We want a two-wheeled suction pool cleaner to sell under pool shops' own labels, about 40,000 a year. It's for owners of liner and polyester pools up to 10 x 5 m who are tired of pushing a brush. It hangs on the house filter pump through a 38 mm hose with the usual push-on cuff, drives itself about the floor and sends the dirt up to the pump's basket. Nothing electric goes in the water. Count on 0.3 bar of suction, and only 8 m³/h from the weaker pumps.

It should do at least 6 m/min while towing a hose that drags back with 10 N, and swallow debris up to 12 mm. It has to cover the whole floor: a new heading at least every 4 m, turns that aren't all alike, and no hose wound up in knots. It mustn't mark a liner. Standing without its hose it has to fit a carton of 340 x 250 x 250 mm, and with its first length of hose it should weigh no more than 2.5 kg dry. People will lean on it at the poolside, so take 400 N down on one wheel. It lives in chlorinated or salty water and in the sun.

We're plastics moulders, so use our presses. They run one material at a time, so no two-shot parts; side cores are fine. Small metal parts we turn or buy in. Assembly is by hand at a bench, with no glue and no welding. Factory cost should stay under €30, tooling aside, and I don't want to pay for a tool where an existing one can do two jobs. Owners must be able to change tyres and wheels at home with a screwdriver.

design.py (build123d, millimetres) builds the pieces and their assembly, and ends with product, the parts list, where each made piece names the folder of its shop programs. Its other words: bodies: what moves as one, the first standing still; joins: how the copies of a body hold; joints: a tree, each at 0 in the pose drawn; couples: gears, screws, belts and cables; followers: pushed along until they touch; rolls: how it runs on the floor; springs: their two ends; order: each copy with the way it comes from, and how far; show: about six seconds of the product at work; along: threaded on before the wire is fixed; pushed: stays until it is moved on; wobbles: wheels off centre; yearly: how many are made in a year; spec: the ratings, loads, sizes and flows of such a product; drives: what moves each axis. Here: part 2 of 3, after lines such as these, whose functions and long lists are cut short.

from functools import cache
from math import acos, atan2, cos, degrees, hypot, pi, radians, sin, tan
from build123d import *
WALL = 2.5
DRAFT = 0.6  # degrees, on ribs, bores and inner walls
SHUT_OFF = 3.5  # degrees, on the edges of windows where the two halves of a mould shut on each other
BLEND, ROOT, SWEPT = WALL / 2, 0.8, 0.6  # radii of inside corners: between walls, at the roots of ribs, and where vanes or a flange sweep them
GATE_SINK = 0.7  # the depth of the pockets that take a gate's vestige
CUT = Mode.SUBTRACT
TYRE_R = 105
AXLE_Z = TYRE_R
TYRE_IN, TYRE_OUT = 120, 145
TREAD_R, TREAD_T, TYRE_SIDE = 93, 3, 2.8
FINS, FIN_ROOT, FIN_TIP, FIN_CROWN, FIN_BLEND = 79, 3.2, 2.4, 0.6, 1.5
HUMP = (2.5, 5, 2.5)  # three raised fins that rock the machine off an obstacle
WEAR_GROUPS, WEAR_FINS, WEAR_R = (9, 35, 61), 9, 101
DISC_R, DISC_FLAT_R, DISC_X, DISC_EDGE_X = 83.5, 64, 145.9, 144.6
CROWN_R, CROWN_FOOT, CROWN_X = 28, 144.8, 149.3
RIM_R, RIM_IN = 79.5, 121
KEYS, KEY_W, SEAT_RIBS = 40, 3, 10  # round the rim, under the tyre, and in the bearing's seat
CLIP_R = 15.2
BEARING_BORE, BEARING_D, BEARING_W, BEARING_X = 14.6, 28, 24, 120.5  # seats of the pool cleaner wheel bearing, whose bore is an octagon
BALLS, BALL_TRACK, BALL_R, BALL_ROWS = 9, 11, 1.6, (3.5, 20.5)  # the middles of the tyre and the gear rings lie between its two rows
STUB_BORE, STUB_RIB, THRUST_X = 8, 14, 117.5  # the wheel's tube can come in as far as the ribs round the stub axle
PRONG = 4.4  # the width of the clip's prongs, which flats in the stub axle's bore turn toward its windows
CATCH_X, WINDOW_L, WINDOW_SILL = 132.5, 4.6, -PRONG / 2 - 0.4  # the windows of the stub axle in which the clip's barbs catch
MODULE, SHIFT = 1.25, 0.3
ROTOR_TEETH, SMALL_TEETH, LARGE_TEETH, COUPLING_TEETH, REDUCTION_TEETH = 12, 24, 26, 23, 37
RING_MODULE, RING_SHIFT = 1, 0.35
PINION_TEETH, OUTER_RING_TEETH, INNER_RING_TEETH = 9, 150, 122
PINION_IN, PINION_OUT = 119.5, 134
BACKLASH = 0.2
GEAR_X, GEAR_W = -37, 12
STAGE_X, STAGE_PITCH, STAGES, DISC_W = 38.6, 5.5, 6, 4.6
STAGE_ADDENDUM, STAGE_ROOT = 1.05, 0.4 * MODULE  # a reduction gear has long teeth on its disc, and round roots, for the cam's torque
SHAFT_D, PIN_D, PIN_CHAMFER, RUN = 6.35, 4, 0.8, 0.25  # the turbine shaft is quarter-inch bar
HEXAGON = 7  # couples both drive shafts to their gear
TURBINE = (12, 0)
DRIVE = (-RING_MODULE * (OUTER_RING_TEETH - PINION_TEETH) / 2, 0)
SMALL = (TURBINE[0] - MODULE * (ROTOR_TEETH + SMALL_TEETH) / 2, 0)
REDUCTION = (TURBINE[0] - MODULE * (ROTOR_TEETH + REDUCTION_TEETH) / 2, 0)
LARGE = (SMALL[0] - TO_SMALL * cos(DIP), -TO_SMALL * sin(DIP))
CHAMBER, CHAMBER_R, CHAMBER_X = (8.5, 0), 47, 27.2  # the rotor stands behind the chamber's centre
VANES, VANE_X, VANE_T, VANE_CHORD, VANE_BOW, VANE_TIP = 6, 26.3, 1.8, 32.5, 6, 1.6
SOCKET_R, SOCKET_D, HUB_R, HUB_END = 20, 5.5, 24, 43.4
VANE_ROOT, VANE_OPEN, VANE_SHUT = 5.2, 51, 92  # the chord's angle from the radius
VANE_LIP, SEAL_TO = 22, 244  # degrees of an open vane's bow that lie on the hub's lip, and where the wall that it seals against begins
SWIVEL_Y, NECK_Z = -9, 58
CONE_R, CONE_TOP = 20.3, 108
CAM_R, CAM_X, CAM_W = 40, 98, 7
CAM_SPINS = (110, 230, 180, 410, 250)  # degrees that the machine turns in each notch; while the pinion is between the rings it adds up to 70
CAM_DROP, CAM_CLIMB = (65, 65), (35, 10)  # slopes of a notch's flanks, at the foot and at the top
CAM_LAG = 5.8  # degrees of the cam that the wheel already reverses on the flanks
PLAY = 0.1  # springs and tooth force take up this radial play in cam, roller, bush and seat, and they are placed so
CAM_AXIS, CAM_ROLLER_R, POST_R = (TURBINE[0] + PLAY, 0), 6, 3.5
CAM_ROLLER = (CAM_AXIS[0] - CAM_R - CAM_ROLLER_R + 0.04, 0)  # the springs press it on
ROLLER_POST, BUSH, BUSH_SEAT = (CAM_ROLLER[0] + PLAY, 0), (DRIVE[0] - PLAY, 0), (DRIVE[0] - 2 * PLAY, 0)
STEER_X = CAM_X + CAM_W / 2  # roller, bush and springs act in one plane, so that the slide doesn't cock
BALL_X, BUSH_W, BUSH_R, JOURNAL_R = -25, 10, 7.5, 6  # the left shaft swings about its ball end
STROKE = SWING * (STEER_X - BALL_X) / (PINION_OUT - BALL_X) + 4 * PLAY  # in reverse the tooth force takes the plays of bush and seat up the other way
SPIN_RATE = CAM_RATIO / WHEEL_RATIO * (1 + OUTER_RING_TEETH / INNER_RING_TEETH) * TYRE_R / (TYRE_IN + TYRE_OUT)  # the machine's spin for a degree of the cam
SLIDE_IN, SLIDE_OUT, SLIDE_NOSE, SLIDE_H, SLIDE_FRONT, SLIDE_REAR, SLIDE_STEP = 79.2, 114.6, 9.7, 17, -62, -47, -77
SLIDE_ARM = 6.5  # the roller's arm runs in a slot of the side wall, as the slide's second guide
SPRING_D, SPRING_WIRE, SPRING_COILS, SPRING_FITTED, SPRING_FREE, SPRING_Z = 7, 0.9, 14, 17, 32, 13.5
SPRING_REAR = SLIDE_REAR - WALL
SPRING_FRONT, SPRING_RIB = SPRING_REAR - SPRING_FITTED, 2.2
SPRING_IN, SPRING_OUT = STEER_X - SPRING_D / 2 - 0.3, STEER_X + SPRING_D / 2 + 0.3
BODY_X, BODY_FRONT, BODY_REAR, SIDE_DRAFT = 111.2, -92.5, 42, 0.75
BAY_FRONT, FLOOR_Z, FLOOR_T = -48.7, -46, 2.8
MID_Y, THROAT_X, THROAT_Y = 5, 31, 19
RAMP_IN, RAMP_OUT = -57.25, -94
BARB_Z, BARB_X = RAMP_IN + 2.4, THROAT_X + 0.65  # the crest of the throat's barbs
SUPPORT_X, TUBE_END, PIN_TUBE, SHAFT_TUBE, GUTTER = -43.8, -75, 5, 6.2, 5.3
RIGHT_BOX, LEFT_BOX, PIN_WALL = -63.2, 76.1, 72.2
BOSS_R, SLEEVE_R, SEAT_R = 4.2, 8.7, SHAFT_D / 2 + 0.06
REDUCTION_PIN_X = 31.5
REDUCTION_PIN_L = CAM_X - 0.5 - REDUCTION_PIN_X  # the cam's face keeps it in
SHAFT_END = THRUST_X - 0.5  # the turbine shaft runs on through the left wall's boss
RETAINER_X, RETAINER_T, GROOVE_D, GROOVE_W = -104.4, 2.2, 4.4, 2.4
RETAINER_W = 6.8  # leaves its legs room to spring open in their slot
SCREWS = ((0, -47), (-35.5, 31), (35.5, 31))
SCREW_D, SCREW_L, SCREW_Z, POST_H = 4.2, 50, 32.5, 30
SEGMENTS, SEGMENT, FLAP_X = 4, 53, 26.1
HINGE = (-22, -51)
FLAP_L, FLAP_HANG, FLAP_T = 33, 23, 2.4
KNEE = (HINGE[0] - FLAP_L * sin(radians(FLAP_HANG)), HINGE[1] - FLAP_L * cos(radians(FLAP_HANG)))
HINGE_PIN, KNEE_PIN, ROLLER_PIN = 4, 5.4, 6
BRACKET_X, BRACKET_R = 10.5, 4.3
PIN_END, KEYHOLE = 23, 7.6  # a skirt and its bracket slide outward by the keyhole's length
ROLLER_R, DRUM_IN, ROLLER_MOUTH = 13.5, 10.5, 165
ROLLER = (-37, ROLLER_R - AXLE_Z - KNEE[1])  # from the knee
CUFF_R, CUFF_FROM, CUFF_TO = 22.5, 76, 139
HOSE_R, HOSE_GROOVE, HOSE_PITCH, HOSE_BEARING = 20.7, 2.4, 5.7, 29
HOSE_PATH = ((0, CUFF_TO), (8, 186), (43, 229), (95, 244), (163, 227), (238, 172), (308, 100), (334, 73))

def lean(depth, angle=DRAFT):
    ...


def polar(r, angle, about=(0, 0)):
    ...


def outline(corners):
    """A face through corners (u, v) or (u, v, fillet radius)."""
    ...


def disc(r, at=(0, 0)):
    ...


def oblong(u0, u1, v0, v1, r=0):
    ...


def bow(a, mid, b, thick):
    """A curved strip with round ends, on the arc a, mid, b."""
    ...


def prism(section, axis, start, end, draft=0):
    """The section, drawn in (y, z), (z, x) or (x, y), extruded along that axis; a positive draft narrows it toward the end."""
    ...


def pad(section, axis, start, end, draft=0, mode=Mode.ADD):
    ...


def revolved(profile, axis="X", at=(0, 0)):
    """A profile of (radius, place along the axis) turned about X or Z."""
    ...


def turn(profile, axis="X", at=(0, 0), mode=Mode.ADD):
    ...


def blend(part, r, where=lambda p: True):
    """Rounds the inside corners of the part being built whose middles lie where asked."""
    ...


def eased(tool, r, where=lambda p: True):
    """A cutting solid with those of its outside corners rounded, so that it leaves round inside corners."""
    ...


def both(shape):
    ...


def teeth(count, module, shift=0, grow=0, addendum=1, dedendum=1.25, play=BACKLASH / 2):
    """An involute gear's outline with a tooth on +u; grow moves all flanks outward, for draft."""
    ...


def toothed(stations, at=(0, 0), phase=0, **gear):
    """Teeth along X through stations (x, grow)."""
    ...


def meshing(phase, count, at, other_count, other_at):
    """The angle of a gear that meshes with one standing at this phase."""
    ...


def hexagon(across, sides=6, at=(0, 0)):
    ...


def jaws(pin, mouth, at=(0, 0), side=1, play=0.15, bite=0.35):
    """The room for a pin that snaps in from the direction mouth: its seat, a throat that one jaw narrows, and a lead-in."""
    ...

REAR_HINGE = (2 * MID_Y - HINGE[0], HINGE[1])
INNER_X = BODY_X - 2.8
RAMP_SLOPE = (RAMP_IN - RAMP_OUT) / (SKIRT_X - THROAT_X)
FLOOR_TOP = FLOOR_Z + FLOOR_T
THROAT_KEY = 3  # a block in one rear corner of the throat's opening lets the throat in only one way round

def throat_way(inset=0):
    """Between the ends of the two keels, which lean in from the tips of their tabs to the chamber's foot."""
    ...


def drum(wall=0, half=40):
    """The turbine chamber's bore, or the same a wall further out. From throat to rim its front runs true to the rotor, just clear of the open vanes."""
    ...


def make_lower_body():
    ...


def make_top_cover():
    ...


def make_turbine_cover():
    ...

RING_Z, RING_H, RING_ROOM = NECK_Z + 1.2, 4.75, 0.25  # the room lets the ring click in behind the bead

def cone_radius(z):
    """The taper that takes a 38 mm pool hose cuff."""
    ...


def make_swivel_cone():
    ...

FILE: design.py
def make_swivel_washer():
    with BuildPart() as washer:
        turn([(CONE_R + 0.6, 0), (25, 0), (25, 1), (CONE_R + 0.6, 1)], "Z")
    return washer.part


def make_swivel_ring():
    # Snaps over the cone's bead
    with BuildPart() as ring:
        turn([(CONE_R + 0.2, 0), (25, 0), (25, 2.5), (CONE_R + 2.4, 2.5), (CONE_R + 2.2, RING_H), (CONE_R - 0.05, RING_H), (CONE_R - 0.05, 0.4)], "Z")
    return ring.part


def make_screw():
    with BuildPart() as screw:
        turn([(0, -SCREW_L), (0.4, -SCREW_L), (SCREW_D / 2, 3.4 - SCREW_L), (SCREW_D / 2, 0), (4, 0), (4, 2), (2.6, 3.5), (0, 3.5)], "Z")
        pad(oblong(-2.2, 2.2, -0.45, 0.45) + oblong(-0.45, 0.45, -2.2, 2.2), "Z", 1.3, 4, 0, CUT)
    return screw.part


# ---- Turbine ----


def make_turbine_hub():
    """A lip behind each socket takes the water's load on the open vane, so that its tip runs clear of the wall."""
    seat, bend = (SOCKET_R, 0), VANE_CHORD**2 / (8 * VANE_BOW) + VANE_BOW / 2
    root = VANE_OPEN - 90 - degrees(atan2(VANE_CHORD / 2, bend - VANE_BOW))
    centre, back = polar(bend, root + 180, seat), bend + VANE_T / 2 + 0.02
    lip = bow(*(polar(back + 1.25, root + a, centre) for a in (0, VANE_LIP / 2, VANE_LIP)), 2.5)
    mouth = outline([polar(1, 253, seat), polar(12, -30, seat), polar(14, 30, seat), polar(12, 73, seat)]) & disc(back, centre)
    around = lambda shapes: [shape.rotate(Axis.X, 360 * k / VANES) for k in range(VANES) for shape in shapes]
    with BuildPart() as half:
        pad(disc(HUB_R), "X", 0, VANE_X, DRAFT)
        add(around([prism(f, "X", 0, VANE_X, -DRAFT) for f in (disc(SOCKET_D / 2, seat), mouth)]), mode=CUT)
        add(around([prism(lip, "X", 0, VANE_X, DRAFT) - prism(disc(SOCKET_D / 2, seat), "X", 0, VANE_X, -DRAFT)]))
        walls = around([prism(f, "X", 0, VANE_X + 1, DRAFT) for f in (disc(SOCKET_D / 2 + 2.3, seat), disc(3.2, polar(4.6, 73, seat)))])
        add(prism(disc(HUB_R - 2.3), "X", WALL / 2, VANE_X, -DRAFT) - walls, mode=CUT)
        blend(half, ROOT, lambda p: hypot(p.Y, p.Z) < HUB_R + 0.1 and 1 < p.X < VANE_X - 1)
    with BuildPart() as hub:
        add(both(half.part))
        add(toothed([(-HUB_END, -0.06), (0, lean(HUB_END, DRAFT) - 0.06), (HUB_END, -0.06)], count=ROTOR_TEETH, module=MODULE, shift=SHIFT, addendum=0.9))
        r = (SHAFT_D + RUN) / 2
        turn([(0, -HUB_END), (r + 0.4, -HUB_END), (r, 0.4 - HUB_END), (r, HUB_END - 0.4), (r + 0.4, HUB_END), (0, HUB_END)], mode=CUT)
    return hub.part


def make_vane():
    """The root bead is at the origin and the chord along +y."""
    long, short, corner = VANE_ROOT / 2, VANE_ROOT / 2 - 0.3, VANE_ROOT / 2 - 0.16
    bead = Face(Wire([Edge.make_three_point_arc(polar(corner, a - 45), polar(r, a), polar(corner, a + 45))
                      for r, a in ((long, -40), (short, 50), (long, 140), (short, 230))]))
    section = bow((0, 0), (VANE_CHORD / 2, -VANE_BOW), (VANE_CHORD, 0), VANE_T) + bead + disc(VANE_TIP, (VANE_CHORD, 0))
    with BuildPart() as vane:
        pad(section, "X", -VANE_X, VANE_X)
    return vane.part


def make_turbine_shaft():
    r, g, c = SHAFT_D / 2, GROOVE_W / 2, PIN_CHAMFER
    with BuildPart() as shaft:
        turn([(0, -BODY_X), (r - c, -BODY_X), (r, c - BODY_X), (r, RETAINER_X - g), (GROOVE_D / 2, RETAINER_X - g), (GROOVE_D / 2, RETAINER_X + g),
              (r, RETAINER_X + g), (r, SHAFT_END - c), (r - c, SHAFT_END), (0, SHAFT_END)])
    return shaft.part


def make_shaft_retainer():
    """A fork with its tab to the rear; the slot over its seat makes the legs long enough to spring."""
    w = RETAINER_W / 2
    with BuildPart() as retainer:
        pad(outline([(-w, -4.2, 0.5), (w, -4.2, 0.5), (w, 2), (11, 2), (11, 10.5), (-w, 10.5, 2)]), "X", -RETAINER_T / 2, RETAINER_T / 2)
        mouth = outline([(-1.85, 0), (-1.85, -2), (-2.5, -4.6), (2.5, -4.6), (1.85, -2), (1.85, 0)])
        pad(disc(GROOVE_D / 2 + 0.03) + mouth + outline([(-1.2, 0), (1.2, 0), (1.2, 7.8, 1.1), (-1.2, 7.8, 1.1)]), "X", -2, 2, 0, CUT)
    return retainer.part


def pin(d, length):
    with BuildPart() as rod:
        turn([(0, 0), (d / 2 - PIN_CHAMFER, 0), (d / 2, PIN_CHAMFER), (d / 2, length - PIN_CHAMFER), (d / 2 - PIN_CHAMFER, length), (0, length)])
    return rod.part


GEAR_PIN_L = GEAR_X + GEAR_W / 2 + 0.5 - TUBE_END


def make_gear_pin():
    return pin(PIN_D, GEAR_PIN_L)


def make_reduction_pin():
    return pin(SHAFT_D, REDUCTION_PIN_L)


# ---- Wheel drive ----


def drive_gear(count, shift, hub):
    """A gear with its web in the middle and no bore."""
    inside = MODULE * (count / 2 + shift - 1.25) - 2.2
    with BuildPart() as gear:
        pad(Face(teeth(count, MODULE, shift, addendum=0.9)), "X", -GEAR_W / 2, GEAR_W / 2)
        for s in (-1, 1):
            turn([(hub + 0.15, s * 1.25), (inside - 0.15, s * 1.25), (inside, s * GEAR_W / 2), (hub, s * GEAR_W / 2)], mode=CUT)
    return gear.part


def bore(d, start, end):
    return [(0, start), (d / 2 + 0.3, start), (d / 2, start + 0.3), (d / 2, end - 0.3), (d / 2 + 0.3, end), (0, end)]


def make_small_drive_gear():
    with BuildPart() as gear:
        add(drive_gear(SMALL_TEETH, -SHIFT, 4.4))
        turn(bore(PIN_D + RUN, -GEAR_W / 2, GEAR_W / 2), mode=CUT)
    return gear.part


def make_large_drive_gear():
    with BuildPart() as gear:
        add(drive_gear(LARGE_TEETH, SHIFT, 4.4))
        turn(bore(PIN_D + RUN, -GEAR_W / 2, GEAR_W / 2), mode=CUT)
    return gear.part


SOCKET_FLOOR = BALL_X - 4.3


def make_coupling_gear():
    with BuildPart() as gear:
        add(drive_gear(COUPLING_TEETH, -SHIFT, 6.4))
        turn([(0, GEAR_W / 2), (6.4, GEAR_W / 2), (6.25, BALL_X + 5 - GEAR_X), (0, BALL_X + 5 - GEAR_X)])
        pad(hexagon(HEXAGON - 0.06), "X", -GEAR_W / 2, GEAR_W / 2 - 1, DRAFT, CUT)
        pad(hexagon(HEXAGON + 0.3), "X", SOCKET_FLOOR - GEAR_X, BALL_X + 6 - GEAR_X, -DRAFT, CUT)
    return gear.part


SLEEVE_IN = GEAR_X - GEAR_W / 2 - 0.3
PINION = dict(count=PINION_TEETH, module=RING_MODULE, shift=RING_SHIFT, addendum=0.9, dedendum=1.4)


def sleeve_bore(x):
    return 5.75 + lean(x - SLEEVE_IN)


def make_right_bearing():
    seat = lambda x: SLEEVE_R + 0.04 + lean(x - RIGHT_BOX - 1)  # 0.08 tight in its housing
    with BuildPart() as sleeve:
        turn([(sleeve_bore(SLEEVE_IN), SLEEVE_IN), (seat(RIGHT_BOX) - 0.8, SLEEVE_IN), (seat(RIGHT_BOX) - 0.3, SLEEVE_IN - 0.5), (seat(RIGHT_BOX), RIGHT_BOX),
              (seat(-BODY_X), -BODY_X), (11.4, -BODY_X), (11.4, -SLIDE_OUT), (sleeve_bore(-SLIDE_OUT), -SLIDE_OUT)])
    return sleeve.part


def lattice(start, end, r):
    """Diamond pockets above and below a middle web, which core a drive shaft out; its crown stays whole between them."""
    count = round((end - start) / 15)
    step = (end - start) / count
    pockets = []
    for k in range(count):
        x = start + step * (k + 0.5)
        pockets.append(outline([(x - step / 2 + 1.4, 0, 0.6), (x, -r / 2, 0.6), (x + step / 2 - 1.4, 0, 0.6), (x, r / 2, 0.6)]))
        if k:
            x -= step / 2
            pockets += [outline([(x - step / 2 + 0.4, s * (r + 1)), (x, s * 2.4, 0.8), (x + step / 2 - 0.4, s * (r + 1))]) for s in (-1, 1)]
    return [prism(p, "Z", s * 1.2, s * (r + 1), -1) for p in pockets for s in (-1, 1)]


def flutes(start, end, r, count=1):
    """Slots along a drive shaft, which core it out and leave its ribs unbroken where it is bent most."""
    step, inner = (end - start + 2.2) / count, r * 0.28
    slots = [oblong(start + k * step, start + (k + 1) * step - 2.2, *sorted((s * inner, s * (inner + 1.8))), 0.8) for k in range(count) for s in (-1, 1)]
    return [prism(slot, "Z", s * 1.3, s * (r + 1), -1) for slot in slots for s in (-1, 1)]


RIGHT_LAND, FLUTES_X = 13, 64  # the right shaft's outer journal, and where the left shaft's lattice ends


def shaft_cores(side):
    # Holes that core out a drive shaft's pinion, its journal and its hexagon
    inner, depth = (GEAR_X + GEAR_W / 2 - 1, -15) if side < 0 else (SOCKET_FLOOR, 12)
    journal = SLIDE_OUT - RIGHT_LAND if side < 0 else STEER_X - BUSH_W / 2
    return [prism(disc(2), "X", side * (PINION_OUT + 1), side * (journal - 1), DRAFT), prism(disc(1.7), "X", inner + side * -1, inner + depth, DRAFT)]


def make_right_drive_shaft():
    land, running = RIGHT_LAND - SLIDE_OUT, lambda x: sleeve_bore(x) - 0.12
    with BuildPart() as shaft:
        turn([(0, SLEEVE_IN + 0.3), (5.6, SLEEVE_IN + 0.3), (5.6, SLEEVE_IN - 3.5), (5.4, SLEEVE_IN - 4.5), (5.4, land + 2), (running(land), land),
              (running(-SLIDE_OUT), -SLIDE_OUT - 0.2), (7.6, -SLIDE_OUT - 0.2), (7.6, -SLIDE_OUT - 2.6), (0, -SLIDE_OUT - 2.6)])
        add(flutes(land + 3, SLEEVE_IN - 4.6, 5.4, 3), mode=CUT)
        pad(hexagon(HEXAGON), "X", SLEEVE_IN + 0.3, GEAR_X + GEAR_W / 2 - 1.2, DRAFT)
        add(toothed([(-PINION_OUT, 0), (-SLIDE_OUT - 2.6, lean(PINION_OUT - SLIDE_OUT - 2.6, DRAFT))], phase=180, **PINION))
        add(shaft_cores(-1), mode=CUT)
    return shaft.part


def make_left_drive_shaft():
    neck, shoulder, r = BALL_X + 6, STEER_X - BUSH_W / 2 - 0.2, JOURNAL_R + 0.7
    with BuildPart() as shaft:
        turn([(0, neck), (5.4, neck), (r, neck + 1.5), (r, shoulder), (JOURNAL_R, shoulder), (JOURNAL_R, shoulder + BUSH_W + 1), (5.6, shoulder + BUSH_W + 2),
              (5.6, PINION_IN - 2), (0, PINION_IN - 2)])
        add([*lattice(neck + 1, FLUTES_X + 1, r), *flutes(FLUTES_X, shoulder - 2.5, r)], mode=CUT)
        for end in (SOCKET_FLOOR + 0.3, neck):  # crowned hexagon: it drives, and lets the shaft swing
            pad(hexagon(HEXAGON), "X", BALL_X, end, 2.5)
        add(toothed([(PINION_IN - 2, lean(PINION_OUT - PINION_IN + 2, DRAFT)), (PINION_OUT, 0)], phase=180, **PINION))
        add(shaft_cores(1), mode=CUT)
    return shaft.part


# ---- Steering ----

STAGE_L = 2 * STAGE_PITCH - 0.25
STAGE_RIM = MODULE * (REDUCTION_TEETH / 2 - SHIFT - 1.25) - 2.2  # the inside of a reduction gear's rim
LAST_STAGE = STAGE_X + (STAGES - 1) * STAGE_PITCH
CAM_IN = LAST_STAGE + DISC_W + GATE_SINK  # the cam seats on the last pinion's end, and the gate on its hub stands clear of the gear
SPLINE_END = LAST_STAGE + STAGE_L + 0.2


def gate_notch(end, inner, outer):
    """A notch across a thrust face, in which the gate's vestige lies clear of what runs against that face"""
    return prism(oblong(-1.4, 1.4, inner, outer), "X", end - GATE_SINK, end, -30)


def stage_teeth(count, shift, grow=0, addendum=0.9):
    """A gear's section with round roots."""
    face = Face(teeth(count, MODULE, shift, grow, addendum))
    root = min(hypot(v.X, v.Y) for v in face.vertices())
    return face.fillet_2d(STAGE_ROOT - grow, [v for v in face.vertices() if hypot(v.X, v.Y) < root + 0.1])

def make_reduction_gear():
    with BuildPart() as gear:
        pad(stage_teeth(REDUCTION_TEETH, -SHIFT, addendum=STAGE_ADDENDUM), "X", 0, DISC_W)
        turn([(5.8, 0), (STAGE_RIM, 0), (STAGE_RIM - 0.1, DISC_W - 2.4), (5.9, DISC_W - 2.4)], mode=CUT)
        pad(stage_teeth(ROTOR_TEETH, SHIFT), "X", DISC_W, STAGE_L)
        turn(bore(SHAFT_D + RUN, 0, STAGE_L), mode=CUT)
    return gear.part


def cam_section(inset=0):
    """Five lobes hold the slide forward; it drops steeply into each notch between them, and climbs out on a flank that flattens as the springs tighten."""
    high, low, edges = CAM_R - inset, CAM_R - STROKE - inset, []
    arc = lambda r, a, s, b, crown=0: Edge.make_three_point_arc(polar(r, a), polar((r + s) / 2 + crown, (a + b) / 2), polar(s, b))
    run = lambda slopes: 2 * STROKE / sum(tan(radians(slope)) for slope in slopes)
    crown = run(CAM_CLIMB) * (tan(radians(CAM_CLIMB[0])) - tan(radians(CAM_CLIMB[1]))) / 8

    def flank(k, way, slopes):
        """The angles of a flank's foot and top; the floor is as long as the spin, and the roller's room at both ends."""
        dwell = (CAM_SPINS[k % len(CAM_SPINS)] / SPIN_RATE - CAM_LAG) / 2
        foot = dwell + degrees((CAM_ROLLER_R + inset) * tan(radians(slopes[0] / 2)) / (low + (CAM_ROLLER_R + inset) / 2))
        return [360 * k / len(CAM_SPINS) + way * a for a in (foot, foot + degrees(run(slopes) / (CAM_R - STROKE / 2 - inset)))]

    for k in range(len(CAM_SPINS)):
        (start, edge), (end, crest), following = flank(k, -1, CAM_DROP), flank(k, 1, CAM_CLIMB), flank(k + 1, -1, CAM_DROP)[1]
        edges += [arc(high, edge, low, start), arc(low, start, low, end), arc(low, end, high, crest, crown), arc(high, crest, high, following)]
    face = Face(Wire(edges))
    return face.fillet_2d(1.5, [v for v in face.vertices() if inset or hypot(v.X, v.Y) > high - 0.1])


def make_cam():
    web, r = CAM_X + WALL, (SHAFT_D + RUN) / 2
    with BuildPart() as cam:
        pad(cam_section(), "X", CAM_X, CAM_X + CAM_W, DRAFT)
        pad(cam_section(2.4), "X", web, CAM_X + CAM_W + 1, -DRAFT, CUT)
        turn([(0, CAM_IN), (11, CAM_IN), (11 + lean(CAM_X - CAM_IN), CAM_X), (0, CAM_X)])
        turn([(0, SPLINE_END + WALL), (8.6, SPLINE_END + WALL), (8.6 + lean(22), web), (0, web)], mode=CUT)
        turn([(0, SPLINE_END), (5.7, SPLINE_END), (5.7 - lean(31), INNER_X - 0.5), (0, INNER_X - 0.5)])
        pad(stage_teeth(ROTOR_TEETH, SHIFT, grow=0.1), "X", CAM_IN, SPLINE_END, 0, CUT)
        turn([(0, SPLINE_END), (r + lean(27), SPLINE_END), (r, CAM_X + CAM_W - 1), (r, INNER_X), (0, INNER_X)], mode=CUT)
        blend(cam, BLEND, lambda p: p.X > SPLINE_END + 1)
    return cam.part


def slide_section(inset=0, high=SLIDE_H):
    return oblong(SLIDE_FRONT + inset, SLIDE_REAR - inset, inset - high, high - inset, 0 if inset else 1.5)


SLIDE_PLATE = SLIDE_OUT - 2.3
ROLLER_NECK = 7  # roller and post run on past the cam, so that the post's prongs lie outside the load
ROLLER_IN, ROLLER_OUT = CAM_X - ROLLER_NECK, CAM_X + CAM_W - 0.3
POST_CORE_R, POST_CORE_END = 1.5, CAM_X + 2.3  # the hole that keeps the post's wall even
FORK = SPRING_FRONT - STROKE - 0.3  # outside the body, each spring lies preloaded between its nib and a fork
NIB, POST_FLAT = (2.3, 3, 1), 2.95  # half the nib's length, its height and half its width; the flats of the roller's post


def spring_bays(out=SLIDE_OUT):
    """The room of the two springs, open toward the wheel. All its sides but the spring's seat lean, since the mould's halves shut on each other there."""
    room = lambda s, low: prism(oblong(SLIDE_FRONT + 0.1, SLIDE_REAR + 2, *sorted((s * low, s * (SLIDE_H + 2)))), "X", SPRING_IN, out, -SHUT_OFF)
    seat = prism(oblong(-120, SPRING_REAR, -30, 30), "X", SPRING_IN, out, -DRAFT)
    return [(room(s, SLIDE_NOSE) & seat) + room(s, SLIDE_H - 0.4) for s in (-1, 1)]


def nibs(start, end, root=0):
    return [prism(oblong(SPRING_REAR - NIB[1], SPRING_REAR + root, z - NIB[2], z + NIB[2]), "X", start, end) for z in (-SPRING_Z, SPRING_Z)]


def post_flats(end):
    """The room behind the two barbs of the roller's post, from the post to the rear."""
    return [prism(oblong(ROLLER_POST[0] - 2, end, *sorted((s * POST_FLAT, s * (POST_R + 1)))), "X", ROLLER_IN - 0.2, ROLLER_OUT + 0.2) for s in (-1, 1)]


def make_slide():
    arm_in, shoulder, nose_in = CAM_X + CAM_W + 0.6, STEER_X + BUSH_W / 2 + 0.3, STEER_X - BUSH_W / 2 - 1.5
    y, cup, seat = ROLLER_POST[0], SLIDE_ARM - 2.3, BUSH_R + PLAY
    with BuildPart() as slide:
        pad(slide_section(), "X", SLIDE_OUT, SLIDE_IN, DRAFT)
        hollow = prism(slide_section(WALL), "X", SPRING_IN - 2.3, SLIDE_IN - 1, -DRAFT)
        add(eased(hollow, BLEND, lambda p: p.Y < SLIDE_FRONT + WALL + 1 and abs(p.Z) > 1), mode=CUT)
        add(eased(prism(slide_section(WALL + 0.2, SLIDE_NOSE - 0.3), "X", SLIDE_PLATE, SLIDE_IN - 1, -DRAFT), BLEND, lambda p: p.X > SLIDE_IN), mode=CUT)
        # Spring bays, each with a nib, the window that frees it, and an ear that carries the fork and a rib to keep the spring in
        add([*spring_bays(), *nibs(SPRING_IN - 3, SPRING_IN + 1)], mode=CUT)
        add(nibs(STEER_X - NIB[0], STEER_X + NIB[0], 0.5))
        ears = oblong(FORK - 4, SLIDE_FRONT - 0.8, -SLIDE_H, SLIDE_H, 0.8) + oblong(SLIDE_FRONT - 2, SLIDE_FRONT + 1, 1.2 - SLIDE_NOSE, SLIDE_NOSE - 1.2)
        pad(ears, "X", SLIDE_OUT, SLIDE_PLATE, DRAFT)
        for s in (-1, 1):
            for a, b in ((SLIDE_NOSE - 0.5, SPRING_Z - SPRING_RIB / 2 - 0.2), (SPRING_Z + SPRING_RIB / 2 + 0.2, SLIDE_H - 0.05)):
                pad(oblong(FORK - 3.9, FORK, *sorted((s * a, s * b)), 0.8), "X", SLIDE_PLATE, SPRING_IN, DRAFT)
            pad(oblong(SPRING_FRONT + 1, SLIDE_FRONT - 1.7, s * SPRING_Z - 1, s * SPRING_Z + 1), "X", SLIDE_PLATE, SPRING_OUT, DRAFT)
        # Nose with the bush's seat
        pad(disc(SLIDE_NOSE, BUSH_SEAT), "X", SLIDE_OUT, nose_in, DRAFT)
        turn([(0, nose_in), (seat + 0.6, nose_in), (seat + lean(BUSH_W + 1), nose_in + 0.8), (seat, shoulder), (6.8, shoulder), (6.68, SLIDE_OUT),
              (0, SLIDE_OUT)], at=BUSH_SEAT, mode=CUT)
        # Arm: a channel that ends in a cup, whose floor carries the roller's post; beyond the cam this is slit into two barbed prongs
        pad(oblong(SLIDE_REAR - 1, y, -SLIDE_ARM, SLIDE_ARM) + disc(SLIDE_ARM, ROLLER_POST), "X", SLIDE_OUT, arm_in, DRAFT)
        channel = prism(oblong(SLIDE_REAR, y - SLIDE_ARM, -cup, cup), "X", SLIDE_PLATE, arm_in - 1, -DRAFT)
        add(eased(channel, BLEND, lambda p: p.X > arm_in), mode=CUT)
        turn([(0, SLIDE_OUT), (cup, SLIDE_OUT), (cup - 0.1, arm_in + 2.2, BLEND), (0, arm_in + 2.2)], at=ROLLER_POST, mode=CUT)
        turn([(0, arm_in), (POST_R + 1.2, arm_in), (POST_R + 1.2, ROLLER_OUT + 0.2), (POST_R + 0.03, ROLLER_OUT + 0.2), (POST_R - 0.12, ROLLER_IN - 1.6),
              (POST_R - 0.5, ROLLER_IN - 2.4), (0, ROLLER_IN - 2.4)], at=ROLLER_POST)
        pad(disc(POST_CORE_R, ROLLER_POST), "X", arm_in + 2.2, POST_CORE_END, DRAFT, CUT)
        barb = revolved([(0, ROLLER_IN - 0.2), (POST_R + 0.5, ROLLER_IN - 0.2), (POST_R + 0.5, ROLLER_IN - 0.6), (POST_R - 0.55, ROLLER_IN - 2.4),
                         (0, ROLLER_IN - 2.4)], at=ROLLER_POST)
        add(barb & prism(oblong(y - 1.8, y + 1.8, -5, 5), "X", 0, SLIDE_OUT))
        slit = prism(oblong(y - 5, y + 5, -1.1, 1.1), "X", CAM_X, ROLLER_IN - 3, -DRAFT)
        add([*post_flats(y + 2), eased(slit, ROOT, lambda p: p.X > CAM_X - 1)], mode=CUT)
    return slide.part


def make_slide_bush():
    """Crowned outside, so that it tilts with the shaft; it lies between the shoulders of shaft and slide."""
    end, r = BUSH_W / 2, JOURNAL_R + 0.1
    with BuildPart() as bush:
        turn([(r, 0.3 - end), (r + 0.2, -end), (BUSH_R - 0.3, -end), (BUSH_R, -1.5), (BUSH_R, 1.5), (BUSH_R - 0.3, end), (r + 0.2, end), (r, end - 0.3)])
        add(gate_notch(end, r - 1, BUSH_R + 1), mode=CUT)
    return bush.part


def make_cam_roller():
    r = POST_R + PLAY
    with BuildPart() as roller:
        turn([(r, ROLLER_IN), (CAM_ROLLER_R - 0.6, ROLLER_IN), (CAM_ROLLER_R, CAM_X), (CAM_ROLLER_R, ROLLER_OUT), (r + 0.4, ROLLER_OUT),
              (r, ROLLER_OUT - 0.7)])
    return roller.part


def make_slide_spring():
    with BuildPart() as spring:
        turn([(SPRING_D / 2 - SPRING_WIRE, 0), (SPRING_D / 2, 0), (SPRING_D / 2, SPRING_FITTED), (SPRING_D / 2 - SPRING_WIRE, SPRING_FITTED)], "Z")
    return spring.part


# ---- Wheels, drawn as the left one ----

KEY_IN, KEY_OUT, KEY_R = TYRE_IN + TYRE_SIDE + 0.2, TYRE_OUT - TYRE_SIDE - 0.1, TREAD_R - TREAD_T
DISC_IN, TUBE_IN = DISC_EDGE_X - WALL, THRUST_X + 0.5


def make_wheel_hub():
    seat, seat_end, ring = BEARING_D / 2 - 0.04, BEARING_X + BEARING_W, RING_MODULE * INNER_RING_TEETH / 2
    mouth = lean(PINION_OUT - RIM_IN, DRAFT)  # the rings' draft matches the pinions'
    with BuildPart() as hub:
        # Disc, crown, and the tube whose ribs grip the bearing against a lip
        turn([(KEY_R + 2, DISC_IN), (KEY_R + 2, DISC_X), (DISC_FLAT_R, DISC_X), (CROWN_R, CROWN_FOOT, 9), (CLIP_R + 4.5, CROWN_X, 6),
              (CLIP_R + 0.8, CROWN_X, 0.6), (CLIP_R + 0.6, seat_end), (seat + 0.3 + lean(BEARING_W), seat_end), (seat + 0.3, BEARING_X),
              (BALL_TRACK + 1.3, BEARING_X), (BALL_TRACK + 1.3, TUBE_IN), (16.7, TUBE_IN), (17, seat_end - 1, ROOT),
              (CLIP_R + 3.2, seat_end - 0.5), (CLIP_R + 3.4, CROWN_X - WALL + 0.3, ROOT), (CROWN_R - 0.7, CROWN_FOOT - WALL),
              (DISC_FLAT_R, DISC_X - WALL), (RIM_R - 1.5, DISC_IN)])
        grip = revolved([(seat, BEARING_X), (seat + 1, BEARING_X), (seat + 1, seat_end), (seat, seat_end - 1.6)])
        grip &= prism(oblong(0, 20, -1.2, 1.2), "X", TUBE_IN, CROWN_X)
        add([grip.rotate(Axis.X, 360 * k / SEAT_RIBS) for k in range(SEAT_RIBS)])
        # Notch for prying the clip out
        floor = outline([(-CLIP_R, CROWN_X - 2), (-CLIP_R - 6.5, CROWN_X - 0.9), (-CLIP_R - 6.5, CROWN_X + 1), (-CLIP_R, CROWN_X + 1)])
        add(prism(oblong(-4, 4, -CLIP_R - 6.2, -CLIP_R), "X", CROWN_X - 2, CROWN_X + 1, -5) & prism(floor, "Y", -6, 6), mode=CUT)
        # Rim with the tyre's keys and the outer gear ring, and the inner gear ring; long teeth keep a pinion in mesh when it stands 0.65 off
        gaps = Face(teeth(OUTER_RING_TEETH, RING_MODULE, RING_SHIFT, mouth, addendum=1.2, dedendum=1.2, play=-BACKLASH * 0.75))
        outer = revolved([(70, RIM_IN), (RIM_R - lean(22), RIM_IN), (RIM_R, DISC_IN + 1.5), (70, DISC_IN + 1.5)])
        outer -= prism(gaps, "X", RIM_IN, DISC_IN + 2, DRAFT)
        crown = Face(teeth(INNER_RING_TEETH, RING_MODULE, -RING_SHIFT, -mouth, addendum=1.1, dedendum=1.2, play=BACKLASH))
        inner = prism(crown, "X", RIM_IN, DISC_X - 1.8, -DRAFT)
        inner -= revolved([(0, RIM_IN - 1), (ring - 3.6, RIM_IN - 1), (ring - 3.6 - lean(27), DISC_X), (0, DISC_X)])
        key = prism(oblong(RIM_R - 1, KEY_R, -KEY_W / 2, KEY_W / 2), "X", KEY_OUT, KEY_IN, DRAFT)
        keys = [key.rotate(Axis.X, 360 * k / KEYS) for k in range(KEYS)]
        add([outer, inner, *keys])
        blend(hub, ROOT, lambda p: p.X > KEY_IN + 1 and (RIM_R - 0.5 < hypot(p.Y, p.Z) < KEY_R - 2 or CROWN_R < hypot(p.Y, p.Z) < ring - 3))
        # The disc's edge, beyond which the keys stand free
        turn([(0, THRUST_X), (DISC_R, THRUST_X), (DISC_R, DISC_EDGE_X, 0.6), (DISC_FLAT_R, DISC_X), (DISC_FLAT_R, CROWN_X + 1), (0, CROWN_X + 1)],
             mode=Mode.INTERSECT)
        add(keys)
    return hub.part


def make_tyre():
    middle, tight = (TYRE_IN + TYRE_OUT) / 2, KEY_R - 0.04
    pitch, foot, edges = 360 / FINS, TREAD_R + FIN_BLEND, []
    for k in range(FINS):  # fins with crowned tips, and round grooves between them
        tip = TYRE_R + (HUMP[(k + 1) % FINS] if (k + 1) % FINS < len(HUMP) else 0) - FIN_CROWN
        at = lambda u, v, n=k: Vector(u, v).rotate(Axis.Z, pitch * n)
        edges += [Edge.make_line(at(foot, -FIN_ROOT / 2), at(tip, -FIN_TIP / 2)),
                  Edge.make_three_point_arc(at(tip, -FIN_TIP / 2), at(tip + FIN_CROWN, 0), at(tip, FIN_TIP / 2)),
                  Edge.make_line(at(tip, FIN_TIP / 2), at(foot, FIN_ROOT / 2)),
                  Edge.make_three_point_arc(at(foot, FIN_ROOT / 2), at(TREAD_R + 0.1, 0, k + 0.5), at(foot, -FIN_ROOT / 2, k + 1))]
    half = prism(Face(Wire(edges)), "X", middle, TYRE_OUT, DRAFT)
    with BuildPart() as tyre:
        add([half, half.mirror(Plane.YZ.offset(middle))])
        turn([(0, TYRE_IN), (RIM_R + 0.3, TYRE_IN), (RIM_R + 0.3, TYRE_IN + TYRE_SIDE), (tight - lean(KEY_OUT - KEY_IN), TYRE_IN + TYRE_SIDE),
              (tight, TYRE_OUT - TYRE_SIDE), (DISC_R + 0.2, TYRE_OUT - TYRE_SIDE), (DISC_R + 0.2, TYRE_OUT, 1.2), (DISC_R + 3, TYRE_OUT),
              (DISC_R + 3, TYRE_OUT + 1), (0, TYRE_OUT + 1)], mode=CUT)
        lug = prism(oblong(KEY_R - 2, KEY_R + 1, -KEY_W / 2, KEY_W / 2), "X", TYRE_IN + 1, TYRE_OUT - 1)
        add([lug.rotate(Axis.X, 360 * (k + s * 0.245) / KEYS) for k in range(0, KEYS, 5) for s in (-1, 1)])  # lugs that take the hub's keys
        mark = prism(oblong(WEAR_R - 1, WEAR_R + 1, -1.9, 1.9), "X", middle, TYRE_OUT, DRAFT)
        add([mark.rotate(Axis.X, pitch * (first + k)) for first in WEAR_GROUPS for k in range(WEAR_FINS)])
    return tyre.part


def make_bearing_inner():
    with BuildPart() as ring:
        pad(disc(BALL_TRACK - 0.9), "X", 0, BEARING_W)
        pad(hexagon(BEARING_BORE, 8), "X", 0, BEARING_W, DRAFT, CUT)
        add([Pos(x, 0, 0) * Solid.make_torus(BALL_TRACK, BALL_R + 0.05, Plane.YZ) for x in BALL_ROWS], mode=CUT)
    return ring.part


def make_bearing_outer():
    """The outer ring, with the balls in their two tracks."""
    with BuildPart() as ring:
        turn([(BALL_TRACK + 0.9, 0), (BEARING_D / 2 - 0.4, 0), (BEARING_D / 2, 0.4), (BEARING_D / 2, BEARING_W), (BALL_TRACK + 0.9, BEARING_W)])
        with Locations([Rot(360 * k / BALLS, 0, 0) * Pos(x, 0, BALL_TRACK) for x in BALL_ROWS for k in range(BALLS)]):
            Sphere(BALL_R)
    return ring.part


def make_wheel_clip():
    under, r = BEARING_X + BEARING_W, STUB_BORE / 2 - 0.25
    with BuildPart() as clip:
        # The barbs' backs lean 16 degrees, so that the clip holds some 70 N and can be pried out
        turn([(0, CATCH_X - 4.2), (r - 0.6, CATCH_X - 4.2), (r + 0.85, CATCH_X - 1), (r + 0.85, CATCH_X - 0.3), (r, CATCH_X - 0.05), (r, under),
              (BALL_TRACK - 1.4, under), (BALL_TRACK - 1.2, CROWN_X - 2.6), (CLIP_R, CROWN_X - 2.1), (CLIP_R, CROWN_X - 0.4, 0.6), (0, CROWN_X + 0.2)])
        for s in (-1, 1):  # two prongs, each with a foot on the bearing's inner ring
            pad(oblong(-BALL_TRACK, BALL_TRACK, *sorted((s * PRONG / 2, s * BALL_TRACK))), "X", CATCH_X - 5, CROWN_X - 2.6, 0, CUT)
        pad(oblong(-1.6, 1.6, -9, 9), "X", CATCH_X - 5, CROWN_X - 2.6, 0, CUT)
    return clip.part


# ---- Skirts and throat ----

TONGUE_X, KNUCKLE_X, KNUCKLE_R, ROLLER_BOSS = 13.5, 12.8, 4.3, 4.7


def make_skirt_bracket():
    """About the hinge's axis; its head goes through a keyhole in the floor."""
    top, floor = FLOOR_Z - HINGE[1] - 0.1, FLOOR_TOP - HINGE[1] + 0.1
    with BuildPart() as bracket:
        # Two slots make the jaws long enough to spring
        slots = [outline([(s * 1, 0.9), (s * 1.5, 0.5), (s * 2.4, 1.3), (s * 2.4, 3, 0.6), (s * 1, 3, 0.6)]) for s in (-1, 1)]
        section = oblong(-BRACKET_R, BRACKET_R, -BRACKET_R, top, 1.2) - jaws(HINGE_PIN, -90) - slots
        pad(section, "X", 0, -BRACKET_X, DRAFT)
        pad(section, "X", 0, BRACKET_X, DRAFT)
        pad(outline([(-1.5, top - 1), (1.5, top - 1), (1.5, floor), (3.4, floor), (3.4, floor + 2), (-3.4, floor + 2), (-3.4, floor), (-1.5, floor)]), "X",
            3.5, BRACKET_X)
    return bracket.part


HEEL_T, TAIL = 2.2, 9
HEEL_REACH = (5, FLOOR_Z - HINGE[1] - HEEL_T / 2 - 0.4)  # from the hinge, as the flap hangs
HEEL = polar(hypot(*HEEL_REACH), degrees(atan2(HEEL_REACH[1], HEEL_REACH[0])) + FLAP_HANG)


def heel_room():
    """The heel's ends lean in, since the mould's halves shut on each other under them."""
    return prism(oblong(-5, 12, -TONGUE_X, TONGUE_X), "Y", 0, HEEL[0] + HEEL_T, SHUT_OFF)


def make_upper_flap():
    """Hangs along -z. Two ribs bear on the keel against suction and obstacles, a heel seals the hinge, and two tails catch the lower flap"""
    shoulder, window, t, hub = -6.4, KNUCKLE_X + 0.3, FLAP_T / 2, SEGMENT / 2 - BRACKET_X - 0.3
    with BuildPart() as flap:
        pad(oblong(shoulder, -FLAP_L, -FLAP_X, FLAP_X) + oblong(shoulder - 1, 0, -TONGUE_X, TONGUE_X), "Y", -t, t)
        pad(oblong(-FLAP_L, -FLAP_L - TAIL, -FLAP_X, FLAP_X), "Y", 0, HEEL_T)
        pad(oblong(KNUCKLE_R + 0.6 - FLAP_L, -FLAP_L - TAIL - 1, -window, window), "Y", -t, HEEL_T, 0, CUT)
        frame = oblong(9.6 - FLAP_L, 8.4 - FLAP_L, -FLAP_X, FLAP_X) + [oblong(8.5 - FLAP_L, -FLAP_L, x - 0.6, x + 0.6) for x in (-window - 1.2, window + 1.2)]
        pad(frame, "Y", -t, -t - 0.9)
        add(prism(Face(Wire([Edge.make_line((0, 0), HEEL)]).offset_2d(HEEL_T / 2)), "X", -TONGUE_X, TONGUE_X) & heel_room())
        keel = MID_Y - THROAT_Y - HINGE[0] + 0.15
        rib = outline([(0, 0), (keel, -4), (keel, -9.2, 1), polar(FLAP_L - 7, -90 - FLAP_HANG)]).rotate(Axis.Z, FLAP_HANG)
        add(both(prism(rib, "X", 0, FLAP_X) & prism(oblong(-FLAP_L, 5, TONGUE_X - 2.4, TONGUE_X - 0.2), "Y", 0, 12, DRAFT)))
        half = [(2.5, hub), (HINGE_PIN / 2, hub), (HINGE_PIN / 2, PIN_END - 0.5), (HINGE_PIN / 2 - 0.5, PIN_END), (0, PIN_END)]
        turn(half + [(r, -x) for r, x in half[::-1]])
        pad(disc(KNEE_PIN / 2, (0, -FLAP_L)), "X", -FLAP_X, FLAP_X)
    return flap.part


SOLE = -AXLE_Z - KNEE[1]  # the floor, from the knee


def knuckle():
    """Its long upper jaw springs over the pin."""
    return disc(KNUCKLE_R) + bow((-2.6, -2.2), (-4, -3.8), (-5.2, -5.4), FLAP_T) - jaws(KNEE_PIN, -FLAP_HANG)


def both_ways(section, half):
    for s in (-1, 1):
        pad(section, "X", 0, s * half, DRAFT)


def make_front_flap():
    """About the knee, as it hangs; the tongue between the drums carries the roller, and curls round its axle clear of the floor."""
    heel, curl = (-25.6, SOLE + 3), [polar(ROLLER_R - FLAP_T, a, ROLLER) for a in (275, 235, 197)]
    tongue = bow(*curl, FLAP_T) + Face(Wire([Edge.make_line(heel, curl[0])]).offset_2d(FLAP_T / 2 - 0.05))
    post = oblong(ROLLER[0] - 1.2, ROLLER[0] + 1.2, curl[0][1], ROLLER[1]) + disc(ROLLER_BOSS, ROLLER)
    with BuildPart() as flap:
        both_ways(bow((-3.6, -3.4), (-12.5, -15), heel, FLAP_T + 0.3), FLAP_X)
        both_ways(knuckle(), KNUCKLE_X)
        both_ways(tongue + post - jaws(ROLLER_PIN, ROLLER_MOUTH, ROLLER, -1), DRUM_IN - 0.4)
        pad(outline([polar(ROLLER_BOSS - 0.5, 235, ROLLER), curl[2], curl[1], curl[0], polar(ROLLER_BOSS - 0.5, 275, ROLLER)]), "X", -1, 1)
    return flap.part


def make_rear_flap():
    with BuildPart() as flap:
        both_ways(bow((-3.6, -3.4), (-14, -15.6), (-30, SOLE + 1.42), FLAP_T + 0.3)
                  + bow((-30, SOLE + 1.42), (-38, SOLE + 3), (-44, SOLE + 8.5), FLAP_T + 0.3), FLAP_X)
        both_ways(knuckle(), KNUCKLE_X)
    return flap.part


def make_roller():
    # Both drums and their hollow axle are one moulding
    half = [(0, 0), (ROLLER_PIN / 2, 0), (ROLLER_PIN / 2, DRUM_IN), (ROLLER_R, DRUM_IN + 0.2, 1.5), (ROLLER_R, FLAP_X, 0.6), (ROLLER_R - 1.9, FLAP_X),
            (ROLLER_R - 2.2, DRUM_IN + 2.4, 1), (1.3, DRUM_IN + 2.4), (1.2, 1.2), (0, 1.2)]
    with BuildPart() as roller:
        add(both(revolved(half)))
    return roller.part


THROAT_LOW = RAMP_IN - 1


def throat_mouth(extra=0):
    front = MID_Y - THROAT_Y + 2.3 - extra
    return Face(Wire([Edge.make_line((-17 - extra, front), (17 + extra, front)), Edge.make_line((17 + extra, front), (17 + extra, -1)),
                      Edge.make_three_point_arc((17 + extra, -1), (0, 16 + extra), (-17 - extra, -1)),
                      Edge.make_line((-17 - extra, -1), (-17 - extra, front))]))


def throat_plan(inset):
    """The opening in the body, an inset further in; one rear corner is notched for the key."""
    x, front, rear = THROAT_X - inset, MID_Y - THROAT_Y + inset, MID_Y + THROAT_Y - inset
    return outline([(-x, front), (x, front), (x, rear - THROAT_KEY), (x - THROAT_KEY, rear - THROAT_KEY), (x - THROAT_KEY, rear), (-x, rear)])


def throat_roof(inset=0):
    """What lies above the throat's hollow: it follows the chamber's floor, a little flatter."""
    r = 2.5 * CHAMBER_R
    return prism(disc(r - inset, (CHAMBER[0] - 1.5, r - CHAMBER_R - 2.3)), "X", -40, 40)


def make_throat():
    x, front, rear = THROAT_X - 0.2, MID_Y - THROAT_Y + 0.2, MID_Y + THROAT_Y - 0.2
    with BuildPart() as throat:
        pad(throat_plan(0.2), "Z", BARB_Z, FLOOR_Z - 0.1, DRAFT)
        pad(throat_plan(0.2), "Z", BARB_Z, THROAT_LOW, DRAFT)
        pad(oblong(-CHAMBER_X + 0.7, CHAMBER_X - 0.7, front + 0.1, rear - 0.1), "Z", FLOOR_Z - 0.1, -40, DRAFT)
        add(throat_way(0.2), mode=Mode.INTERSECT)
        add(drum(0.1, CHAMBER_X - 0.7), mode=CUT)
        hollow = prism(throat_plan(2.6), "Z", THROAT_LOW, -44, DRAFT) - throat_roof() - prism(throat_mouth(2), "Z", THROAT_LOW - 1, -40, -DRAFT)
        add(eased(hollow, ROOT, lambda p: p.Z > THROAT_LOW + 1), mode=CUT)
        add(eased(prism(throat_mouth(), "Z", THROAT_LOW - 1, -39, 1), BLEND, lambda p: THROAT_LOW < p.Z < -40), mode=CUT)
        # The barbs' backs lie square to the keel's tabs, which snap under them and let go when they are pressed up
        root = BARB_Z - (BARB_X - x + 0.5) / RAMP_SLOPE
        add(both(prism(outline([(root, x - 0.5), (BARB_Z, BARB_X), (BARB_Z + 0.4, BARB_X), (BARB_Z + 4, x - 0.5)]), "Y", MID_Y - 8, MID_Y + 8)))
        for (y, z), inward, wall in ((HINGE, 1, front + 1), (REAR_HINGE, -1, rear - 1)):  # bottom and inner side of the two middle sockets
            r = HINGE_PIN / 2 + 0.15
            pad(oblong(-BRACKET_X, BRACKET_X, *sorted((y - inward, wall))), "Z", z - BRACKET_R, z - r)
            pad(oblong(-BRACKET_X, BRACKET_X, *sorted((y + inward * r, y + inward * BRACKET_R))), "Z", z - r, z + 1.5, 1)
        blend(throat, ROOT, lambda p: abs(p.X) < 1 and p.Z < HINGE[1])
    return throat.part


# ---- Leader hose ----


def make_hose_cuff():
    with BuildPart() as cuff:
        turn([(cone_radius(CUFF_FROM) - 0.045, CUFF_FROM), (CUFF_R - 0.3, CUFF_FROM, 0.6), (CUFF_R - 0.3, CUFF_TO - 15), (CUFF_R, CUFF_TO - 14.5),
              (CUFF_R, CUFF_TO, 1), (17, CUFF_TO), (17, CONE_TOP + 2), (cone_radius(CONE_TOP + 2) - 0.045, CONE_TOP + 2)], "Z")
    return cuff.part


def make_hose():
    (a, b), (c, d) = HOSE_PATH[-2:]
    path = Edge.make_spline([Vector(u, 0, v) for u, v in HOSE_PATH], [Vector(0, 0, 1), Vector(c - a, 0, d - b)])
    ring = lambda s, r: Wire([Edge.make_circle(r, Plane(path.position_at(s / path.length), x_dir=(0, 1, 0), z_dir=path.tangent_at(s / path.length)))])
    ribs = int(path.length / HOSE_PITCH)
    wave = ((0, HOSE_GROOVE), (0.2, HOSE_GROOVE), (0.36, 0.35), (0.6, 0), (0.84, 0.35))
    outer = [ring(HOSE_PITCH * (k + f), HOSE_R - dip) for k in range(ribs) for f, dip in wave] + [ring(HOSE_PITCH * ribs, HOSE_R - HOSE_GROOVE)]
    inner = [ring(HOSE_PITCH * k, 17) for k in range(ribs + 1)]
    skins = [f for rings in (outer, inner) for f in Solid.make_loft(rings, ruled=True).faces() if f.geom_type != GeomType.PLANE]
    with BuildPart() as hose:
        add(Solid(Shell(skins + [Face(outer[k], [inner[k]]) for k in (0, -1)])).fix(), clean=False)
    return hose.part


# ---- Places ----

COUPLING_PHASE = 0
LARGE_PHASE = meshing(COUPLING_PHASE, COUPLING_TEETH, DRIVE, LARGE_TEETH, LARGE)
SMALL_PHASE = meshing(LARGE_PHASE, LARGE_TEETH, LARGE, SMALL_TEETH, SMALL)
ROTOR_PHASE = meshing(SMALL_PHASE, SMALL_TEETH, SMALL, ROTOR_TEETH, TURBINE) % (360 / ROTOR_TEETH)
STAGE_AXES = [(REDUCTION, TURBINE)[k % 2] for k in range(STAGES - 1)] + [CAM_AXIS]
STAGE_PHASES = [meshing(ROTOR_PHASE, ROTOR_TEETH, TURBINE, REDUCTION_TEETH, REDUCTION)]
for _k in range(1, STAGES):
    STAGE_PHASES.append(meshing(STAGE_PHASES[-1], ROTOR_TEETH, STAGE_AXES[_k - 1], REDUCTION_TEETH, STAGE_AXES[_k]))
CAM_PHASE = STAGE_PHASES[-1] % (360 / ROTOR_TEETH) + 30
VANE_ANGLES = [ROTOR_PHASE + 360 * k / VANES for k in range(VANES)]


def fold(angle):
    """How far the vane whose socket stands at this angle is folded: in front it lies on its lip, behind on the wall; dry, one that stands level falls shut."""
    root = polar(SOCKET_R, angle, TURBINE)
    away, line = hypot(root[0] - CHAMBER[0], root[1]), degrees(atan2(root[1], root[0] - CHAMBER[0]))
    opening = degrees(acos(((CHAMBER_R - VANE_TIP - 0.05) ** 2 - away**2 - VANE_CHORD**2) / (2 * away * VANE_CHORD)))
    if abs((line + opening) % 360 - 180) < 30:
        return VANE_SHUT
    return VANE_OPEN if 150 < angle < SEAL_TO - 32 else max(VANE_OPEN, (line + opening - angle) % 360)


TYRE_ANGLES = (243, 81)  # where the humps stand
SEGMENT_XS = [SEGMENT * (k - (SEGMENTS - 1) / 2) for k in range(SEGMENTS)]


def on_axis(at=(0, 0), x=0, angle=0):
    return Location((x, at[0], at[1] + AXLE_Z), (angle, 0, 0))


def point(at=(0, 0), x=0):
    return [x, at[0], at[1] + AXLE_Z]


if __name__ == "__main__":
    chassis = on_axis()
    swivel = Pos(0, SWIVEL_Y, AXLE_Z)
    wheels = (chassis * Rot(0, 0, 180), chassis)
    rear = Pos(0, 2 * MID_Y, 0) * Rot(0, 0, 180)
    screw, vane, gear_pin, reduction_gear, spring = make_screw(), make_vane(), make_gear_pin(), make_reduction_gear(), make_slide_spring()
    wheel_hub, tyre, clip, inner_ring, outer_ring = make_wheel_hub(), make_tyre(), make_wheel_clip(), make_bearing_inner(), make_bearing_outer()
    bracket, upper_flap, front_flap, rear_flap, roller = make_skirt_bracket(), make_upper_flap(), make_front_flap(), make_rear_flap(), make_roller()

    assembly = Compound(children=[
        chassis * make_lower_body(),  # Lower body-1
        chassis * make_top_cover(),  # Top cover-1
        chassis * make_turbine_cover(),  # Turbine cover-1
        *[Pos(x, y, AXLE_Z + SCREW_Z) * screw for x, y in SCREWS],  # Cover screw
        swivel * make_swivel_cone(),  # Swivel cone-1
        swivel * Pos(0, 0, NECK_Z) * make_swivel_washer(),  # Swivel washer-1
        swivel * Pos(0, 0, RING_Z) * make_swivel_ring(),  # Swivel ring-1
        swivel * make_hose_cuff(),  # Hose cuff-1
        swivel * Rot(0, 0, HOSE_BEARING) * make_hose(),  # Hose-1
        on_axis(TURBINE, 0, ROTOR_PHASE) * make_turbine_hub(),  # Turbine hub-1
        *[on_axis(polar(SOCKET_R, a, TURBINE), 0, a + fold(a)) * vane for a in VANE_ANGLES],  # Vane
        on_axis(TURBINE) * make_turbine_shaft(),  # Turbine shaft-1
        on_axis(TURBINE, RETAINER_X) * make_shaft_retainer(),  # Shaft retainer-1
        on_axis(SMALL, GEAR_X, SMALL_PHASE) * make_small_drive_gear(),  # Small drive gear-1
        on_axis(LARGE, GEAR_X, LARGE_PHASE) * make_large_drive_gear(),  # Large drive gear-1
        *[on_axis(at, TUBE_END) * gear_pin for at in (SMALL, LARGE)],  # Gear pin
        on_axis(DRIVE, GEAR_X, COUPLING_PHASE) * make_coupling_gear(),  # Coupling gear-1
        on_axis(DRIVE) * make_right_bearing(),  # Right bearing-1
        on_axis(DRIVE) * make_right_drive_shaft(),  # Right drive shaft-1
        on_axis(DRIVE) * make_left_drive_shaft(),  # Left drive shaft-1
        *[on_axis(STAGE_AXES[k], STAGE_X + k * STAGE_PITCH, STAGE_PHASES[k]) * reduction_gear for k in range(STAGES)],  # Reduction gear
        on_axis(REDUCTION, REDUCTION_PIN_X) * make_reduction_pin(),  # Reduction pin-1
        on_axis(CAM_AXIS, 0, CAM_PHASE) * make_cam(),  # Cam-1
        chassis * make_slide(),  # Slide-1
        on_axis(BUSH, STEER_X) * make_slide_bush(),  # Slide bush-1
        on_axis(CAM_ROLLER) * make_cam_roller(),  # Cam roller-1
        *[on_axis((SPRING_REAR, z), STEER_X, 90) * spring for z in (-SPRING_Z, SPRING_Z)],  # Slide spring
        *[side * wheel_hub for side in wheels],  # Wheel hub
        *[side * Rot(turned, 0, 0) * tyre for side, turned in zip(wheels, TYRE_ANGLES)],  # Tyre
        *[side * Pos(BEARING_X, 0, 0) * inner_ring for side in wheels],  # Bearing inner ring
        *[side * Pos(BEARING_X, 0, 0) * outer_ring for side in wheels],  # Bearing outer ring
        *[side * clip for side in wheels],  # Wheel clip
        *[on_axis(at, s * SEGMENT) * Rot(0, 0, 90 - 90 * s) * bracket for at in (HINGE, REAR_HINGE) for s in (-1, 1)],  # Skirt bracket
        *[row * on_axis(HINGE, x, -FLAP_HANG) * upper_flap for row in (Location(), rear) for x in SEGMENT_XS],  # Upper flap
        *[on_axis(KNEE, x) * front_flap for x in SEGMENT_XS],  # Front flap
        *[rear * on_axis(KNEE, x) * rear_flap for x in SEGMENT_XS],  # Rear flap
        *[on_axis(KNEE, x) * Pos(0, *ROLLER) * roller for x in SEGMENT_XS],  # Roller
        chassis * make_throat(),  # Throat-1
    ])

GREY, BLACK, NATURAL = "#a2a2a4 plastic", "#1c1c1e plastic", "#ece8dc plastic"
ACETAL, STEEL = "acetal (POM)", "stainless steel 316"
MADE = {
    "Lower body": ("ASA", GREY), "Top cover": ("ASA", GREY), "Turbine cover": ("ABS", GREY), "Throat": ("ABS", GREY), "Wheel hub": ("ASA", GREY),
    "Tyre": ("TPU", "black rubber"),
    "Swivel cone": (ACETAL, BLACK), "Swivel washer": ("HDPE", "#4a6fb0 plastic"), "Swivel ring": (ACETAL, NATURAL), "Turbine hub": (ACETAL, BLACK),
    "Vane": (ACETAL, NATURAL),
    "Turbine shaft": (STEEL, "stainless steel"), "Gear pin": (STEEL, "stainless steel"), "Reduction pin": (STEEL, "stainless steel"),
    "Shaft retainer": (ACETAL, NATURAL),
    "Small drive gear": (ACETAL, NATURAL), "Large drive gear": (ACETAL, NATURAL), "Coupling gear": (ACETAL, NATURAL), "Right bearing": (ACETAL, NATURAL),
    "Right drive shaft": ("PBT-GF30", BLACK), "Left drive shaft": ("PBT-GF30", BLACK), "Reduction gear": (ACETAL, NATURAL), "Cam": (ACETAL, NATURAL),
    "Slide": (ACETAL, NATURAL), "Slide bush": (ACETAL, NATURAL), "Cam roller": (ACETAL, NATURAL), "Slide spring": (STEEL, "stainless steel"),
    "Wheel clip": (ACETAL, BLACK),
    "Skirt bracket": (ACETAL, GREY), "Upper flap": ("PP", BLACK), "Front flap": (ACETAL, BLACK), "Rear flap": (ACETAL, BLACK), "Roller": (ACETAL, BLACK),
}
BEARING, HOSE = "pool cleaner wheel ball bearing 28 x 24, two rows, acetal rings and glass balls", "pool cleaner leader hose 38 mm with cuff"
WHEELS = ((1, "right wheel"), (2, "left wheel"))
STEERING = [f"reduction {k}" for k in range(1, STAGES)] + ["cam"]
SKIRTS = [(k, f"Front flap-{k}", x, lambda at: at, -1) for k, x in enumerate(SEGMENT_XS, 1)]
SKIRTS += [(SEGMENTS + k, f"Rear flap-{k}", -x, lambda at: (2 * MID_Y - at[0], at[1]), 1) for k, x in enumerate(SEGMENT_XS, 1)]
UP, DOWN, LEFT, RIGHT = [0, 0, 1], [0, 0, -1], [1, 0, 0], [-1, 0, 0]
OUTWARD = {1: RIGHT, 2: LEFT}


def hinge(name, on, at, x=0, way=1, **more):
    return {"name": name, "type": "hinge", "on": on, "moves": name, "at": point(at, x), "axis": [way, 0, 0], **more}


def mesh(follows, drive, ratio, *between):
    return {"follows": follows, "drive": drive, "ratio": ratio, "between": list(between)}


def copies(piece, count):
    return [f"{piece}-{k}" for k in range(1, count + 1)]


def bracket_of(x, way):
    return f"Skirt bracket-{2 + way + (x > 0)}"


def skirt(k, flap, x, way):
    """The steps that snap one segment together; an outer one has its bracket slid endwise onto the inner pin."""
    steps = [put(flap), *[put(f"Roller-{k}", [0, *polar(1, ROLLER_MOUTH)], 30)] * (way < 0),
             put(f"Upper flap-{k}", [0, -way * cos(radians(FLAP_HANG)), -sin(radians(FLAP_HANG))], 12)]
    return {"group": f"skirt {k}", "steps": steps + [put(bracket_of(x, way), RIGHT if x > 0 else LEFT, 15)] * (abs(x) > SEGMENT)}


def thread(what, rod, back, path):
    """A gear is held in front of its rod, which stands drawn back in its seat and is then pushed on through it."""
    return put(what, path=path, aside={rod: [back, 0, 0]})


def put(what, way=None, travel=0, **more):
    return {"put": [what] if isinstance(what, str) else what, **({"from": way, "travel": travel} if way else {}), **more}


product = {
    "name": "Two-wheel suction pool cleaner",
    "yearly": 40000,
    "pieces": {
        **{name: {"folder": name.lower().replace(" ", "_"), "material": material, "finish": finish} for name, (material, finish) in MADE.items()},
        "Cover screw": {"bought": f"TAPPING {SCREW_D}x{SCREW_L}", "material": STEEL, "finish": "stainless steel"},
        "Bearing inner ring": {"bought": BEARING, "material": ACETAL, "finish": NATURAL, "grams": 4.8},
        "Bearing outer ring": {"bought": BEARING, "material": ACETAL, "finish": NATURAL, "grams": 6.5},
        "Hose cuff": {"bought": HOSE, "material": "LDPE", "finish": "#d3dddd plastic", "grams": 30},
        "Hose": {"bought": HOSE, "material": "LDPE", "finish": "#46555f plastic", "grams": 85},
    },
